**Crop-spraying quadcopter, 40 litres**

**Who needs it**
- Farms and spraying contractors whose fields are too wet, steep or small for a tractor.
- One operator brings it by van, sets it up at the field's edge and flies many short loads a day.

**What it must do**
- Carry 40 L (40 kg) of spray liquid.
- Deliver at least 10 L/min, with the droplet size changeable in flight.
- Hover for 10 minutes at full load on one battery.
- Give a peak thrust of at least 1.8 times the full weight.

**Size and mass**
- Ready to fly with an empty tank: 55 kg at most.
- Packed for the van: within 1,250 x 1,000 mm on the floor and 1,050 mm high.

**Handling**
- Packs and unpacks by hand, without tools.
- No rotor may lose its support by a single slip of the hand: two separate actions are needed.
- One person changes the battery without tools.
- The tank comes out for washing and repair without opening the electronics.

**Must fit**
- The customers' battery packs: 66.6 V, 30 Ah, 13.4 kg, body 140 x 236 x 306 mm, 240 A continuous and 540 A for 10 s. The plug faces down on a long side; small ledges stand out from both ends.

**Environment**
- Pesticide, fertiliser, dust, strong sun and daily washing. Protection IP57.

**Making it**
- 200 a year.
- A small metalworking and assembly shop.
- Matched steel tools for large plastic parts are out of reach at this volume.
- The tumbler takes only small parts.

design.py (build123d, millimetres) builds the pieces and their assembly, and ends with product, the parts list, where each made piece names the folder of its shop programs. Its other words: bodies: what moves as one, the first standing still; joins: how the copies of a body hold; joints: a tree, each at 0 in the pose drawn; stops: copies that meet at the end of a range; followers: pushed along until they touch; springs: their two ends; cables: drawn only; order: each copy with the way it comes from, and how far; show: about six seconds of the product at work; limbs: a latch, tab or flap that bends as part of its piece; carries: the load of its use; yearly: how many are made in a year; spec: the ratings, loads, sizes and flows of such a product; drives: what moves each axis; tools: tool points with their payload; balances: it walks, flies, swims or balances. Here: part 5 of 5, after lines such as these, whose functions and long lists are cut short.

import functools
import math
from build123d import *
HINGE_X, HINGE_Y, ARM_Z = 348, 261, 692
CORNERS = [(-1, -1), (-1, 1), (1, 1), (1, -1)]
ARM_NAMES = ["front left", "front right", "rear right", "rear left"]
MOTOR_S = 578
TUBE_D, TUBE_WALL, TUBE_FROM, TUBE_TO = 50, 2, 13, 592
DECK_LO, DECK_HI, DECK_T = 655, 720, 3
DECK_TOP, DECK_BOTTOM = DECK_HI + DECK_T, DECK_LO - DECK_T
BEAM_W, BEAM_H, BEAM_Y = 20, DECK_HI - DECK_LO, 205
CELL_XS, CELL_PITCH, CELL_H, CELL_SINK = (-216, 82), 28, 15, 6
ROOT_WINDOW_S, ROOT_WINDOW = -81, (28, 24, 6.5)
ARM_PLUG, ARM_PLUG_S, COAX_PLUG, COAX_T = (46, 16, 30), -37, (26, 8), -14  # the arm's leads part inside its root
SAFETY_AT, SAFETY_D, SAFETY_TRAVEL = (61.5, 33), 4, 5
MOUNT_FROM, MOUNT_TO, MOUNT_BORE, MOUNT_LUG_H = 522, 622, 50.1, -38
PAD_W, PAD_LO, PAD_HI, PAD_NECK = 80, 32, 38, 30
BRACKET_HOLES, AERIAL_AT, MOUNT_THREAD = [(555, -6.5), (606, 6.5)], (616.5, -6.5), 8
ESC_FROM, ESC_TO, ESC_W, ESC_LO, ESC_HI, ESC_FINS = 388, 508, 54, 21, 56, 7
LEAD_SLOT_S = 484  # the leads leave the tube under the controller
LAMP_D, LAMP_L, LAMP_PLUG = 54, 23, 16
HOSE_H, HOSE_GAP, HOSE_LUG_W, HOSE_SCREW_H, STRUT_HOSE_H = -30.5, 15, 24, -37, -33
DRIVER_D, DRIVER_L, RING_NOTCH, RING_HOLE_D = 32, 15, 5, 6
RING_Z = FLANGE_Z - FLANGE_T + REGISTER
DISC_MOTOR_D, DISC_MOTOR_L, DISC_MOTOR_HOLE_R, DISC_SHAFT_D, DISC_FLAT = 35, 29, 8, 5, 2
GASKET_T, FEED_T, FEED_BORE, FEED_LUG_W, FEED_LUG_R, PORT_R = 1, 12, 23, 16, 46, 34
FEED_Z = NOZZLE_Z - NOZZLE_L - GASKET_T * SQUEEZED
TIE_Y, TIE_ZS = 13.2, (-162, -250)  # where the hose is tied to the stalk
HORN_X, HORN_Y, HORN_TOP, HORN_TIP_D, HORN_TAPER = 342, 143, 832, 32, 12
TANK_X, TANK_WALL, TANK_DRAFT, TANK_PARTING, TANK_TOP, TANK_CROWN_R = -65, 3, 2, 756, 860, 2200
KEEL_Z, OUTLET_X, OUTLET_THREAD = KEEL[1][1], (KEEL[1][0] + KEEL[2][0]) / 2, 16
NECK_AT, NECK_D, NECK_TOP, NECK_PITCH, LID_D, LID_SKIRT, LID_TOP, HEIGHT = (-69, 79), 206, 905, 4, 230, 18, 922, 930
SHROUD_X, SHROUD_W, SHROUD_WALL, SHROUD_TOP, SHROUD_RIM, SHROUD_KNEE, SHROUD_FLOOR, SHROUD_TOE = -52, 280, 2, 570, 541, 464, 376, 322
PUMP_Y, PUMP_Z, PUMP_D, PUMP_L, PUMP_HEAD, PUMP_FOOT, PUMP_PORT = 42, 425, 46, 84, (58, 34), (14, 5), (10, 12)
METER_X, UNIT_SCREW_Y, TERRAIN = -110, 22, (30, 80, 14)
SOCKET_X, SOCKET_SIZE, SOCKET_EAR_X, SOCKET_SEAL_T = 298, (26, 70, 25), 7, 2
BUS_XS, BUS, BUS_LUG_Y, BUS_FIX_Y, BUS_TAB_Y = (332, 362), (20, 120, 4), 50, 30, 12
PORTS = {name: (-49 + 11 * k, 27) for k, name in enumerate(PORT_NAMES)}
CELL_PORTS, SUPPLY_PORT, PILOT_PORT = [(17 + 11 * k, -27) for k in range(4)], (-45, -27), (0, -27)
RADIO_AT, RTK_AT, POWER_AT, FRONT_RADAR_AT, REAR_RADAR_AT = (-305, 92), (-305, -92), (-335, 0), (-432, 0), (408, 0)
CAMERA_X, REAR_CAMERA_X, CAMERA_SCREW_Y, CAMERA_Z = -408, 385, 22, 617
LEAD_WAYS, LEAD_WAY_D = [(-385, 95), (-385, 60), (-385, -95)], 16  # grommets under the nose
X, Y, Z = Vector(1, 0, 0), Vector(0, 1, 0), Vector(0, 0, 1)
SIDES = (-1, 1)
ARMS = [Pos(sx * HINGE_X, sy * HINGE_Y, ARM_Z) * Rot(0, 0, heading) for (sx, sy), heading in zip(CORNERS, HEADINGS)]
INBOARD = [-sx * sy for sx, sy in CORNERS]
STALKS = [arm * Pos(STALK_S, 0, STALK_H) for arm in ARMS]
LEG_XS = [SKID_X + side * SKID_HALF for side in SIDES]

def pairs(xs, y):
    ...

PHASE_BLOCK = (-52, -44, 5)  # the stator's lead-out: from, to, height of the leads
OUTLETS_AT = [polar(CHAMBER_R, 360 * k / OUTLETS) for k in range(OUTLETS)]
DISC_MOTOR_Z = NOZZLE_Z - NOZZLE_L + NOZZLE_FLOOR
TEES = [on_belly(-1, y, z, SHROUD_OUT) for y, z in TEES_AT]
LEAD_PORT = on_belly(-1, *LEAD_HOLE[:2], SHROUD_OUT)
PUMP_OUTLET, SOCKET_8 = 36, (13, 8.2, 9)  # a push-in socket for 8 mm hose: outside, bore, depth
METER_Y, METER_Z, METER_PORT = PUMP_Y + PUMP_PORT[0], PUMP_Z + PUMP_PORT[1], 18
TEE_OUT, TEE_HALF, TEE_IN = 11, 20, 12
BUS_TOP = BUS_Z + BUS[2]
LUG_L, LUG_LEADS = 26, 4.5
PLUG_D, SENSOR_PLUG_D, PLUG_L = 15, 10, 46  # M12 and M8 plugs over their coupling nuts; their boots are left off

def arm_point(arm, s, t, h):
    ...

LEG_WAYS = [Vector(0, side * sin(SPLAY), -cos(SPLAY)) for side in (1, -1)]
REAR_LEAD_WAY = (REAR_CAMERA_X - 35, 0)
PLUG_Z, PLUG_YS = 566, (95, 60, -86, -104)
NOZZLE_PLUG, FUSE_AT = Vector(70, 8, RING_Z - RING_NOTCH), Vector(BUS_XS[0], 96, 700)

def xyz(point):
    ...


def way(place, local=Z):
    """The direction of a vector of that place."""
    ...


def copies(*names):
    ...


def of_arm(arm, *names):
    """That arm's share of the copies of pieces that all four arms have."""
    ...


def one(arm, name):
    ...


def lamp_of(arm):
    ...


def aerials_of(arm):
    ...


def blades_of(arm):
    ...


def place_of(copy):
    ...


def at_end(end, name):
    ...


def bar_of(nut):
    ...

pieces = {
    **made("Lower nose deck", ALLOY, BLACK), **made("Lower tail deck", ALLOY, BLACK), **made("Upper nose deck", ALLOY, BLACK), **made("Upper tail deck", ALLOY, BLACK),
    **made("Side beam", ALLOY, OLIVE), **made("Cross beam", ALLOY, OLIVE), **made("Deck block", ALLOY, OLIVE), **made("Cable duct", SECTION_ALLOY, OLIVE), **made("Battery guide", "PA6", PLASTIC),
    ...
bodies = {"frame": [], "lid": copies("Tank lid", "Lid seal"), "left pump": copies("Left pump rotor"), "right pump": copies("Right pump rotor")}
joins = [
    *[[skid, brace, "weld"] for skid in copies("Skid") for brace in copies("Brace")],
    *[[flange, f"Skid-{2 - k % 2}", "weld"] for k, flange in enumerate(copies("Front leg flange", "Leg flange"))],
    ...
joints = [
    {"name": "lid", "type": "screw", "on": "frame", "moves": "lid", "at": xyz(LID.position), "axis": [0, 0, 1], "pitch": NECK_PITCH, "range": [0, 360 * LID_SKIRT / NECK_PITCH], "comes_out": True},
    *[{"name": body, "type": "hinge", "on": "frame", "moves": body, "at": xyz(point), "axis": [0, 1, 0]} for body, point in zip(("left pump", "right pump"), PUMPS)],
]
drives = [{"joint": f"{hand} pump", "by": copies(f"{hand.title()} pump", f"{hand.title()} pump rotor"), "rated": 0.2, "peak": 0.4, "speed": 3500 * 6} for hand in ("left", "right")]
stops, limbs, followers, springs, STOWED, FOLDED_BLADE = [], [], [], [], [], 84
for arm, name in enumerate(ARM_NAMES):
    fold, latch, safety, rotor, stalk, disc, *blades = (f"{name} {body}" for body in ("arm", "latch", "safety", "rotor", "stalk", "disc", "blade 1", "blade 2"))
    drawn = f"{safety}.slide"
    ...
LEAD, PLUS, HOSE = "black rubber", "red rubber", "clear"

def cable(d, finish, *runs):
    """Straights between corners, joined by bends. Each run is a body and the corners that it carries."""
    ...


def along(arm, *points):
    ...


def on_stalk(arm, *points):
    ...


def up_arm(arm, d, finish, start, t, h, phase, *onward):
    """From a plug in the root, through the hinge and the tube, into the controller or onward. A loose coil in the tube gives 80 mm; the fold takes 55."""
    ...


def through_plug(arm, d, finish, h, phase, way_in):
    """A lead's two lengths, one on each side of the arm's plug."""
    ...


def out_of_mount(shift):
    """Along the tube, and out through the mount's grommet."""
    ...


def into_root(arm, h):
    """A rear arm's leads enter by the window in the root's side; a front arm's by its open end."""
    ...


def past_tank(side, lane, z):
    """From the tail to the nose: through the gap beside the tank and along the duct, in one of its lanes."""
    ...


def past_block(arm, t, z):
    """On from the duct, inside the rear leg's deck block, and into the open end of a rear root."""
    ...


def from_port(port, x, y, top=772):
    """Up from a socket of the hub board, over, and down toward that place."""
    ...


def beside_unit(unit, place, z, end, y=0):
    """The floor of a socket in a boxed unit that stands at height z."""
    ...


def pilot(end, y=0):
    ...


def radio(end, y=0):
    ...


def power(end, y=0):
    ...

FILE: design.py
def arm_cables(arm):
    end, side = CORNERS[arm]
    fold, stalk = (f"{ARM_NAMES[arm]} {body}" for body in ("arm", "stalk"))
    leads = []
    for lane, (x, finish, h) in enumerate(zip(BUS_XS, (PLUS, LEAD), (7, -7))):
        x, top, z = x + end * 4.5, BUS_TOP + 4, ARM_Z + h
        start = [(x, side * (BUS_LUG_Y + LUG_L), top), (x, side * (112 + 5 * end), top)]
        way_in = [(x, side * 117, z), *into_root(arm, h)] if end > 0 else [(x, side * 107, z - 14), (300, side * 146, z - 14), (215, side * 152, z - 7), *past_tank(side, lane, z), *into_root(arm, h)]
        leads += through_plug(arm, 6, finish, h, math.copysign(90, h), start + way_in)
    socket = pilot(end, 12 * side)
    if end < 0:
        way_in = [(-362, socket.Y, socket.Z), (-386, side * 60, socket.Z), (-386, side * 104, socket.Z), (-386, side * 104, ARM_Z), *along(arm, (ROOT_WINDOW_S, INBOARD[arm] * 62, 0), (ROOT_WINDOW_S, 0, 0))]
    else:
        way_in = [(-280, socket.Y, socket.Z), (-280, side * 56, socket.Z + 6), (-374, side * 60, socket.Z + 10), (-374, side * 104, socket.Z), (-374, side * 104, 706), (-300, side * 140, 706),
                  *past_tank(side, 2, 706)[::-1], *past_block(arm, 0, 706)]
    leads += through_plug(arm, 4, LEAD, 0, 0, [socket, *way_in])
    phases = [cable(5, LEAD, (fold, *along(arm, (ESC_TO, t, PAD_HI + PHASE_BLOCK[2]), (MOTOR_S + PHASE_BLOCK[0], t, PAD_HI + PHASE_BLOCK[2])))) for t in (-6, 0, 6)]
    lamp = cable(4, LEAD, (fold, *along(arm, (LEAD_SLOT_S + 16, -5, TUBE_D / 2 + 2), (LEAD_SLOT_S + 16, -5, 10), (MOUNT_TO - LAMP_PLUG, -5, 10))))
    loop = cable(4, LEAD, (fold, *along(arm, (LEAD_SLOT_S + 16, 5, TUBE_D / 2 + 2), (LEAD_SLOT_S + 16, 5, 3), *out_of_mount(-1.5), (MOUNT_TO + 10, -28, -62), (MOUNT_TO + 68, 2, -92))),
                 (stalk, *on_stalk(arm, NOZZLE_PLUG + X * (PLUG_L / 2 + 16), NOZZLE_PLUG + X * PLUG_L / 2)))
    tail = cable(4, LEAD, (stalk, *on_stalk(arm, NOZZLE_PLUG - X * PLUG_L / 2, (41, NOZZLE_PLUG.Y, NOZZLE_PLUG.Z), (29, 0, NOZZLE_PLUG.Z), (DRIVER_D / 2, 0, NOZZLE_PLUG.Z))))
    winding = cable(4, LEAD, (stalk, *on_stalk(arm, (0, 0, RING_Z - DRIVER_L), (0, 0, DISC_MOTOR_Z + DISC_MOTOR_L))))
    return [*leads, *phases, lamp, loop, tail, winding]


def aerial_leads(arm):
    """From the radio, down through the upper deck to the plug in the root, and up the arm to the aerial's foot."""
    end, side = CORNERS[arm]
    start = radio(-1, 12 * side)
    x, y, (s, t) = -350, start.Y + (0 if end < 0 else 4), AERIAL_AT
    inner, outer = ((ARM_PLUG_S + way_ * COAX_PLUG[0] / 2, COAX_T, 0) for way_ in SIDES)
    if end < 0:
        way_in = [(x, y, ARM_Z + 7), *along(arm, (ROOT_WINDOW_S + 8, INBOARD[arm] * 62, 7), (ROOT_WINDOW_S + 8, COAX_T, 0))]
    else:
        way_in = [(x, y, 699), (-300, -100, 699), (-280, -140, 699), *past_tank(side, 6, 699)[::-1], *past_block(arm, COAX_T, 699)]
    return [cable(3, LEAD, ("frame", start, (x, y, start.Z), *way_in, *along(arm, inner))), up_arm(arm, 3, LEAD, outer, -7, 0, 180, *out_of_mount(2), (s, -26, -52), (s, t - 4.5, -52))]


def arm_hose(arm):
    """From a tee, under the root and through the clips, to the fitting beside the nozzle."""
    end, side = CORNERS[arm]
    tee = TEES[end > 0].position - X * TEE_OUT
    start = [tee + Y * side * (TEE_HALF - 12), (tee.X, side * 183, tee.Z + (0 if end > 0 else 20))] if end > 0 else [tee + Y * side * (TEE_HALF - 12), (tee.X, side * 130, tee.Z)]
    rear = [(-150, side * 183, 625), (215, side * 183, 625)] if end > 0 else []
    return cable(8, HOSE, ("frame", *start, *rear, arm_point(arm, -90, 0, -70)),
                 (f"{ARM_NAMES[arm]} arm", *along(arm, (36, 0, -66), (80, 0, HOSE_H), (114, 0, HOSE_H), (160, 21, -27), (270, 0, STRUT_HOSE_H), (325, 0, STRUT_HOSE_H), (440, 14, -64), (540, 26, -48), (625, 26, -48))),
                 (f"{ARM_NAMES[arm]} stalk", *on_stalk(arm, (72, 24, -30), (0, TIE_Y, TIE_ZS[0] + 10), (0, TIE_Y, TIE_ZS[1] - 15), (0, PORT_R, -335), (0, PORT_R, FEED_Z + 3))))


def pump_hoses(side, tee):
    y, stem, seat = side * METER_Y, (tee * Pos(0, 0, -TEE_IN + 8)).position, SOCKET_8[2]
    return [cable(8, HOSE, ("frame", (OUTLET_X - PUMP_OUTLET + seat, y, METER_Z), (METER_X + METER_PORT - seat, y, METER_Z))),
            cable(8, HOSE, ("frame", (METER_X - METER_PORT + seat, y, METER_Z), (-156, y, METER_Z), (-184, y, stem.Z + 1), stem))]


def tank_leads():
    """Four leads drop through the nose's floor to plugs. Three go on into the shroud, and one to the radar under it."""
    x, port = LEAD_WAYS[0][0], LEAD_PORT.position
    sources = [[power(-1, 12), (-381, 12, 670), (-400, 50, 695), (x, 95, 695)], [power(-1), (-385, 0, 670), (x, 22, 692), (x, 60, 692)],
               *[from_port(PORTS[name], x, y, top) for name, y, top in (("flow meter", -92.2, 764), ("terrain radar", -97.8, 770))]]
    through_wall = lambda y, z: [port + Vector(-35, y, z), port + Vector(14, y, z)]
    radar_z = SHROUD_FLOOR - TERRAIN[2] / 2
    ends = [*[[*through_wall(3, 3 * side), (-150, side * 24, 488), (-120, side * 100, 460), (-105, side * 100, PUMP_Z), (OUTLET_X - PUMP_D / 2 + 2, side * 100, PUMP_Z)] for side in (1, -1)],
            [*through_wall(-3, 0), (-165, -5, 500), (METER_X - 10, 0, 485), (METER_X, 0, METER_Z + 13)], [(-232, -20, 455), (-145, -20, radar_z), (METER_X - TERRAIN[0] / 2, -20, radar_z)]]
    leads = []
    for source, end, y in zip(sources, ends, PLUG_YS):
        hole = Vector(source[-1]).Y
        shift = [(x, hole, 636), (x, y, 606)] if hole != y else []
        leads += [cable(5, LEAD, ("frame", *source, *shift, (x, y, PLUG_Z + PLUG_L / 2))), cable(5, LEAD, ("frame", (x, y, PLUG_Z - PLUG_L / 2), (x, y, 495), (-325, y / 2, 480), *end))]
    return leads


def avionics_cables():
    rtk = lambda end, y=0: beside_unit("rtk", RTK_AT, DECK_TOP, end, y)
    front_radar, rear_radar = beside_unit("radar", FRONT_RADAR_AT, DECK_LO, 1, 12), beside_unit("radar", REAR_RADAR_AT, DECK_LO, -1, -12)
    from_bus = lambda x: [(x, BUS_LUG_Y + LUG_L, BUS_TOP + 4), (x, FUSE_AT.Y, BUS_TOP + 4)]
    to_power = lambda x, lane, y: [(x, FUSE_AT.Y, 664), (300, 140, 664), (215, 152, 664), *past_tank(1, lane, 664), (-285, 135, 664), (-285, y, 670), power(1, y)]
    routes = [
        (3, PLUS, [*from_bus(BUS_XS[0]), FUSE_AT + Z * PLUG_L / 2]),
        (3, PLUS, [FUSE_AT - Z * PLUG_L / 2, *to_power(BUS_XS[0], 3, 12)]),
        (3, LEAD, [*from_bus(BUS_XS[1]), *to_power(BUS_XS[1], 4, 0)]),
        (4, LEAD, [*from_port(SUPPLY_PORT, -360, -82, 760), (-360, -82, 700), (-385, -45, 682), (-385, -12, 670), power(-1, -12)]),
        (3, LEAD, [*from_port(PORTS["power module"], -350, -82, 782), (-350, -82, 704), (-290, -50, 690), (-290, -12, 670), power(1, -12)]),
        (3, LEAD, [*from_port(PILOT_PORT, -356, 0, 770), (-356, 0, pilot(-1).Z), pilot(-1)]),
        (3, LEAD, [*from_port(PORTS["radio"], -345, 92, 762), (-345, 92, radio(-1).Z), radio(-1)]),
        (3, LEAD, [*from_port(PORTS["RTK receiver"], -345, -92, 768), (-345, -92, rtk(-1).Z), rtk(-1)]),
        (3, LEAD, [rtk(-1, -12), (-342, -104, rtk(-1).Z), (-HORN_X, 7 - HORN_Y, DECK_TOP + 5)]),
        (3, LEAD, [rtk(1), (-272, -92, rtk(1).Z), (-272, -68, 730), (-272, 124, 734), (-290, HORN_Y, 730), (7 - HORN_X, HORN_Y, DECK_TOP + 5)]),
        (3, LEAD, [*from_port(PORTS["front radar"], -391, 80, 786), (-391, 80, 700), (-403, 12, front_radar.Z), front_radar]),
        (3, LEAD, [*from_port(PORTS["front camera"], -381, 82, 756), (-381, 82, 690), (-381, 91, 670), (-381, 91, 626), (-362, 60, 608), (-366, 30, CAMERA_Z), (CAMERA_X + 22, 30, CAMERA_Z)]),
        (3, LEAD, [*from_port(PORTS["rear radar"], -366, -112, 780), (-366, -112, 664), (-285, -135, 664), *past_tank(-1, 3, 664)[::-1], (215, -152, 664), (300, -140, 664), (375, -60, 670), (378, -12, rear_radar.Z), rear_radar]),
        (3, LEAD, [*from_port(PORTS["rear camera"], -360, -112, 758), (-360, -112, 669), (-285, -135, 669), *past_tank(-1, 4, 669)[::-1], (215, -152, 669), (300, -138, 669), (335, -40, 676), (REAR_LEAD_WAY[0], -2, 676),
                   (REAR_LEAD_WAY[0], -2, DECK_BOTTOM - 24), (REAR_CAMERA_X - 22, -2, DECK_BOTTOM - 24)]),
        # The flight controller's own supply, the two video leads, and the battery's data lead
        (3, LEAD, [power(1, -24), (-290, -24, 670), (-290, -30, 704), (-356, -84, 708), (-356, -84, 768), (-284, -30, 768), (-284, 0, pilot(1).Z), pilot(1)]),
        (3, LEAD, [radio(1, -12), (-268, 80, radio(1).Z), (-268, 80, 756), (-362, 84, 756), (-362, 84, 690), (-385, 99, 672), (-385, 99, 622), (-358, 66, 596), (-362, 22, 604), (CAMERA_X + 22, 22, CAMERA_Z - 6)]),
        (3, LEAD, [radio(1, 12), (-268, 104, radio(1).Z), (-268, 104, 756), (-358, 100, 756), (-358, 100, 676), (-285, 135, 676), *past_tank(1, 6, 676)[::-1], (215, 152, 676), (300, 138, 676), (335, 40, 676),
                   (REAR_LEAD_WAY[0], 2, 676), (REAR_LEAD_WAY[0], 2, DECK_BOTTOM - 24), (REAR_CAMERA_X - 22, 2, DECK_BOTTOM - 24)]),
        (3, LEAD, [*from_port(PORTS["battery"], -372, -112, 750), (-372, -112, 674), (-285, -135, 674), *past_tank(-1, 7, 674)[::-1], (215, -152, 674), (300, -136, 674), (324, -98, 684),
                   (324, -98, DECK_TOP + 13), (SOCKET_X - 5, -72, DECK_TOP + 13), (SOCKET_X - 5, -SOCKET_SIZE[1] / 2, DECK_TOP + 13)]),
    ]
    for port, (x, y) in zip(CELL_PORTS, pairs(CELL_XS, BEAM_Y - BEAM_W / 2 - 2)):
        side, z, drop = math.copysign(1, y), DECK_TOP + CELL_H / 2, -352 + (8 if x > 0 else 0)
        beside = [(x, side * 180, 714)] if x < 0 else [*past_tank(side, 5, 714)[:1:-1], (x + 6, side * 180, 680), (x, side * 180, 700)]
        routes.append((3, LEAD, [*from_port(port, drop, side * 112, 766), (drop, side * 112, 714), (-280, side * 142, 714), (-248, side * 180, 704 if x < 0 else 714), *([(x, side * 180, 704)] if x < 0 else beside), (x, side * 180, z), (x, y, z)]))
    return [cable(d, finish, ("frame", *points)) for d, finish, points in routes]


# Rails
#   66.6 V, 176 A in loaded hover and 520 A at full thrust, losses counted: battery (fuse, protection and power switch inside) -> socket -> potted bus bars.
#     There is no stop button: the pilot's radio stops the drives, and pulling the battery isolates all.
#     Four speed controllers, 150 A each, on red and black 10 mm2 leads (44 A in loaded hover, 130 A at full thrust) through a plug in each root; three phase leads go on to each stator.
#     From each speed controller's fused 8 A outlet, on a loop round the pod, the nozzle driver (4 A), whose lead runs down the stalk to the disc motor.
#     The power module, on a red and a black 1.5 mm2 lead (5 A), behind a 15 A fuse next to the bus bar.
#   12 V, 0.3 A, from each speed controller: the arm's lamp.
#   24 V, 2 x 4.2 A, from the power module's two drivers: the pumps, through M12 plugs under the nose.
#   5 V, 3 A, from the power module's own converter: the flight controller's first input, and nothing else.
#   12 V, 10 A, from the power module to the hub board (3.5 A in use), where every port has its own fuse: three radars, two cameras, flow meter, radio and RTK receiver.
#     The leads of the flow meter and the terrain radar part at M8 plugs under the nose.
#   5 V, 3 A, from the hub board's converter, ahead of those fuses: the flight controller's second input, and behind a further fuse the four load cells and their amplifier.
# Signals
#   The flight controller sends each arm two PWM channels on a lead of its own: throttle, and disc speed, which the speed controller passes on to the nozzle driver.
#   Two CAN buses at 250 kbit/s meet on the hub board: one for the power module, radio and RTK receiver under the nose, one for the radars, flow meter and battery.
#   Each camera has an Ethernet lead to the radio. Radio and RTK receiver each have two coaxial leads to their antennas.
cables = [
    *[lead for arm in range(4) for lead in arm_cables(arm)], *aerial_leads(1), *aerial_leads(3), *avionics_cables(), *tank_leads(),
    *[hose for side, tee in zip((1, -1), TEES) for hose in pump_hoses(side, tee)], *[arm_hose(arm) for arm in range(4)],
]


def put(what, come_from, travel=60):
    return [{"put": [what] if isinstance(what, str) else what, "from": xyz(come_from), "travel": travel}]


def drive_in(what, travel=50):
    """Screws, nuts and other round parts come in along their own axes."""
    ways = {}
    for copy in what:
        ways.setdefault(tuple(way(place_of(copy))), []).append(copy)
    return [step for direction, alike in ways.items() for step in put(alike, direction, travel)]


def group(name, first, *steps):
    return [{"group": name, "steps": [{"put": [first]}, *[step for some in steps for step in some]]}]


def arm_steps(arm):
    """An arm is built on the bench with its motor and stalk, and then pinned to its root."""
    name, out, across = ARM_NAMES[arm], Vector(way(ARMS[arm], X)), Vector(way(ARMS[arm], Y))
    its = lambda *names: of_arm(arm, *names)
    outer, inner = its("Bearing outer ring"), its("Bearing inner ring")
    return [
        *group(f"{name} bell", one(arm, "Motor bell"), put(its("Motor shaft"), Z, 80), put(its("Magnet ring"), -Z)),
        # A tube anvil reaches up through the empty lower seat and backs the upper bearing's inner ring while the shaft is pressed in.
        # The lower bearing follows, under a punch that bears on both of its rings, with the base held by its foot and the anvil on the shaft's head.
        *group(f"{name} motor", one(arm, "Motor base"), put([outer[1], inner[1]], Z), put(its("Stator"), Z), put(f"@{name} bell", Z, 80), put([outer[0], inner[0]], -Z),
               put(its("Circlip"), -Z), put(its("Motor cover"), -Z), drive_in(its("Motor cover screw"))),
        *group(f"{name} nozzle", one(arm, "Nozzle body"), put(its("Disc motor", "Disc motor rotor"), Z, 80), drive_in(its("Disc motor screw"))),
        *group(f"{name} feed", one(arm, "Feed ring"), drive_in(its("Passage plug", "Push-in fitting")), put(its("Feed gasket"), Z)),
        *group(f"{name} ring", one(arm, "Driver ring"), put(its("Ring grommet"), Z)),
        *group(f"{name} knuckle", one(arm, "Stalk knuckle"), put(its("Nozzle driver"), -Z), put(f"@{name} ring", -Z)),
        *group(f"{name} stalk", one(arm, "Stalk tube"), put(its("Nozzle cone"), -Z), put(f"@{name} nozzle", -Z), put(f"@{name} feed", -Z),
               drive_in(its("Nozzle screw")), put(its("Spray disc"), -Z), drive_in(its("Disc nut")), put(its("Stalk socket"), Z), put(f"@{name} knuckle", Z), drive_in(its("Ring screw")),
               [{"put": its("Hose tie"), "in_place": "tied"}]),
        *group(f"{name} arm", one(arm, "Arm tube"), put(its("Arm ferrule"), -out, 80), put(its("Stalk clip"), -out, 320), put(its("Hose clip"), -out, 120), put(its("Arm sleeve"), -out), put(its("Motor mount"), out, 100),
               drive_in(its("Hinge bush", "Lock screw")), put(its("Mount grommet"), out), drive_in(its("Clamp screw", "Clip screw", "Hose clip screw")), drive_in(its("Clip nut")), put(f"@{name} motor", Z), drive_in(its("Base screw")),
               put(its("Speed controller"), Z), put(its("Controller strap"), -Z), drive_in(its("Strap screw")), put(lamp_of(arm), out), drive_in(its("Lamp screw")),
               put(its("Stalk bracket"), -Z), drive_in(its("Bracket screw")), put(aerials_of(arm), -Z) if arm % 2 else [],
               put(f"@{name} stalk", -Z), *[put(copy, -Z - out, 40) for copy in its("Stalk spring", "Stalk washer")], drive_in(its("Stalk bolt")), drive_in(its("Stalk nut"))),
        *put(its("Arm plug") + [f"Aerial plug-{arm // 2 + 1}"][:arm % 2], out, 80), *put(f"@{name} arm", out), *drive_in(its("Hinge pin"), 70), *drive_in(its("Pin washer")), *drive_in(its("Pin screw")),
        *group(f"{name} latch", one(arm, "Latch lever"), put(its("Latch pin"), across), drive_in(its("Safety pin")), drive_in(its("Safety nut")), put(its("Safety spring"), out), drive_in(its("Spring plug"))),
        *put(its("Nozzle plug"), out), *put(its("Latch spring"), Z), {"put": [f"@{name} latch"], "path": [xyz(out * SAFETY_TRAVEL), [0, 0, 40]]}, *drive_in(its("Latch bolt")), *drive_in(its("Latch washer")), *drive_in(its("Latch nut")),
    ]


def guide_nuts(level):
    """They go into the guide's pockets from the right, and then on to their screws."""
    return [{"put": copies("Guide nut")[2 * level:][:2], "path": [[0, 0, 8 - 16 * level], [0, 20, 0]]}]


def leg_screw_step(copy):
    """It comes in beside its leg, from the front or the side, and then goes up."""
    x, y, _ = place_of(copy).position
    return {"put": [copy], "path": [[0, 0, -30], [-150, 0, 0] if x < LEG_XS[0] else [0, math.copysign(150, y), 0]]}


def propeller_steps(arm):
    """The blades' friction is set on the bench and locked by the jam nuts; four screws then hold the whole propeller."""
    name, washers = f"{ARM_NAMES[arm]} propeller", of_arm(arm, "Blade washer")
    return [*[step for copy, bush in zip(blades_of(arm), of_arm(arm, "Blade bush")) for step in group(copy.lower(), copy, put(bush, Z))],
            *group(name, one(arm, "Propeller hub"), put(washers[:2], Z), *[put(f"@{copy.lower()}", Z) for copy in blades_of(arm)], put(washers[2:], Z), put(one(arm, "Hub plate"), Z),
                   drive_in(of_arm(arm, "Blade sleeve")), drive_in(of_arm(arm, "Blade bolt")), drive_in(of_arm(arm, "Blade nut"))),
            *put(f"@{name}", Z), *drive_in(of_arm(arm, "Hub screw"))]


# Leads and hoses are laid as each group goes on, and plugs and the fuse holder come on their leads; the steps name only the solid parts
order = [
    {"put": ["Side beam-1"]}, *put(copies("Lower nose deck", "Lower tail deck"), -Z), *put("Side beam-2", Z, 80), *put(copies("Arm root", "Cross beam", "Deck block", "Battery guide"), Z, 80),
    *drive_in(copies("Lower frame screw") + copies("Guide screw")[:2]), *guide_nuts(0), *drive_in(copies("Lower frame pin")),
    *put(copies("Grommet"), Z),
    *put(copies("Front camera", "Camera lamp", "Camera lens"), -Z), *put("Rear camera-1", -Z), *drive_in(copies("Camera screw", "Case screw")),
    *put(copies("Power module", "Obstacle radar"), Z, 80), *drive_in(copies("Lower unit screw")),
    *[step for name, end in (("nose", -1), ("tail", 1)) for step in group(f"{name} deck", f"Upper {name} deck-1", drive_in(at_end(end, "Deck nut")), put(at_end(end, "Edge trim"), Z))],
    *put("@nose deck", Z), *put("@tail deck", Z), *drive_in(copies("Upper frame screw") + copies("Guide screw")[2:]), *guide_nuts(1), *drive_in(copies("Upper frame pin")),
    *[step for arm in range(4) for step in group(f"{ARM_NAMES[arm]} tab", one(arm, "Cover tab"), drive_in(of_arm(arm, "Tab nut"), 10)) + put(f"@{ARM_NAMES[arm]} tab", way(ARMS[arm], X + Z), 30)],
    *put(copies("Load cell"), Z), *drive_in(copies("Cell screw", "Tab screw")), *put(copies("Cable duct"), -Z), *drive_in(copies("Duct screw")),
    *group("landing gear", "Skid-1", put(copies("Brace"), -Y), put("Skid-2", -Y),
           *[put(copies("Front leg flange", "Leg flange")[1 - k::2], -LEG_WAYS[k]) for k in range(2)],
           put(copies("Front arm holder"), -X), put(copies("Rear arm holder"), X), drive_in(copies("Holder screw")),
           [{"put": copies("Arm strap"), "in_place": "tied"}]),
    *put("@landing gear", -Z), *[leg_screw_step(copy) for copy in copies("Leg screw")],
    *put("Bus carrier-1", Z), *drive_in(copies("Carrier screw")),
    *[step for bar in copies("Bus bar") for step in group(bar.lower(), bar, drive_in([nut for nut in copies("Bar nut") if bar_of(nut) == bar])) + put(f"@{bar.lower()}", Z)],
    *drive_in(copies("Bar screw")), *put("Fuse holder-1", Z), *put(copies("Battery socket", "Plus contact", "Minus contact"), Z), *put(copies("Cable lug"), Z), *drive_in(copies("Terminal screw")),
    {"put": ["Bus potting-1"], "in_place": "poured"}, *put("Socket seal-1", Z),
    *drive_in(copies("Standoff", "Damper", "RTK antenna")), *put(copies("Hub board", "Pilot tray", "Radio", "RTK receiver"), Z), *drive_in(copies("Board screw", "Tray screw")),
    *put("Flight controller-1", Z), *drive_in(copies("Upper unit screw")),
    *[step for arm in range(4) for step in arm_steps(arm)],
    *put(copies("Nose cover", "Tail cover"), Z, 220), *drive_in(copies("Cover washer")), *drive_in(copies("Cover screw")),
    *group("pump set", "Outlet strainer-1", put("Spigot seal-1", Z), put(copies("Left pump", "Left pump rotor"), -Y), put(copies("Right pump", "Right pump rotor"), Y)),
    *group("shroud", "Shroud-1", put("@pump set", Z, 220), put("Flow meter-1", Z, 220), put("Terrain radar-1", -Z),
           drive_in(copies("Floor screw", "Radar screw", "Hose tee", "Shroud grommet")), drive_in(copies("Tee nut"), 20), put("Strainer bowl-1", -Z)),
    *group("tank", "Tank-1", put("Neck ring-1", Z), drive_in(copies("Tank insert")), put("Outlet seal-1", -Z), put("Outlet valve-1", -Z),
           [{"put": ["Outlet nut-1"], "path": [[0, 0, 300], [NECK_AT[0] - OUTLET_X, NECK_AT[1], 0], [0, 0, 160]]}], put("@shroud", -Z, 200), drive_in(copies("Shroud washer")), drive_in(copies("Shroud screw")),
           put("Fill sieve-1", Z, 100)),
    *put("@tank", Z, 520), *put(copies("Tank spacer"), Z), *drive_in(copies("Tank washer")), *drive_in(copies("Tank screw", "Tank pin")), *put(copies("Lead plug", "Sensor plug"), -Z),
    *group("lid", "Tank lid-1", put("Lid seal-1", -Z)), *put("@lid", Z),
    *[step for arm in range(4) for step in propeller_steps(arm)],
    *put("Battery-1", Z, 330),
]


def all_arms(**moves):
    return {f"{name} {body.replace('_', ' ')}": value for name in ARM_NAMES for body, value in moves.items()}


SPIN = {f"{name} rotor": 720 if arm % 2 else -720 for arm, name in enumerate(ARM_NAMES)}
show = [
    {"light": True, "seconds": 0.3},
    {"move": {**SPIN, **all_arms(disc=1440), "left pump": 1440, "right pump": 1440}, "seconds": 3, "steady": True},
    {"move": {joint: SPIN[joint] + stowed[joint] for joint, stowed in zip(SPIN, STOWED)} | all_arms(**{"safety.slide": SAFETY_TRAVEL}), "seconds": 0.6},
    {"move": all_arms(blade_1=FOLDED_BLADE, blade_2=-FOLDED_BLADE, stalk=90, latch=90), "seconds": 1.2},
    {"move": all_arms(arm=90), "seconds": 1.5},
]

product = {
    "name": "Agricultural spraying quadcopter, 40 litres",
    "yearly": 200,
    "pieces": pieces,
    "bodies": bodies,
    "joins": joins,
    "joints": joints,
    "stops": stops,
    "limbs": limbs,
    "followers": followers,
    "springs": springs,
    "drives": drives,
    "tools": [{"on": "Tank-1", "at": [TANK_X, 0, 680], "payload_kg": 40}],
    "balances": True,
    "carries": [{"on": ["Tank-1"], "newtons": 400}],  # the liquid, at rest on the skids; in flight the arms lift twice the full weight
    "cables": cables,
    "order": order,
    "show": show,
    # The IP number rests on sealed units and plugs, potted bus bars, and a coated board with sealed headers; the covers are open below and only shed spray
    # The tank is vented: the 2 bar stand only between the pumps and the nozzles, which give 13 L/min in all
    "spec": {"grams": 48400, "size": [None, None, HEIGHT], "volts": 66.6, "watts": 11700, "ip": 57, "run_hours": 0.17,
             "flows": [{"of": "water", "bar": 2, "in": [OUTLET_X, 0, KEEL_Z + 30], "out": xyz((STALKS[arm] * Pos(*OUTLETS_AT[0], FEED_Z - FEED_T + 0.5)).position), "bore": 1.2} for arm in range(4)]},
}
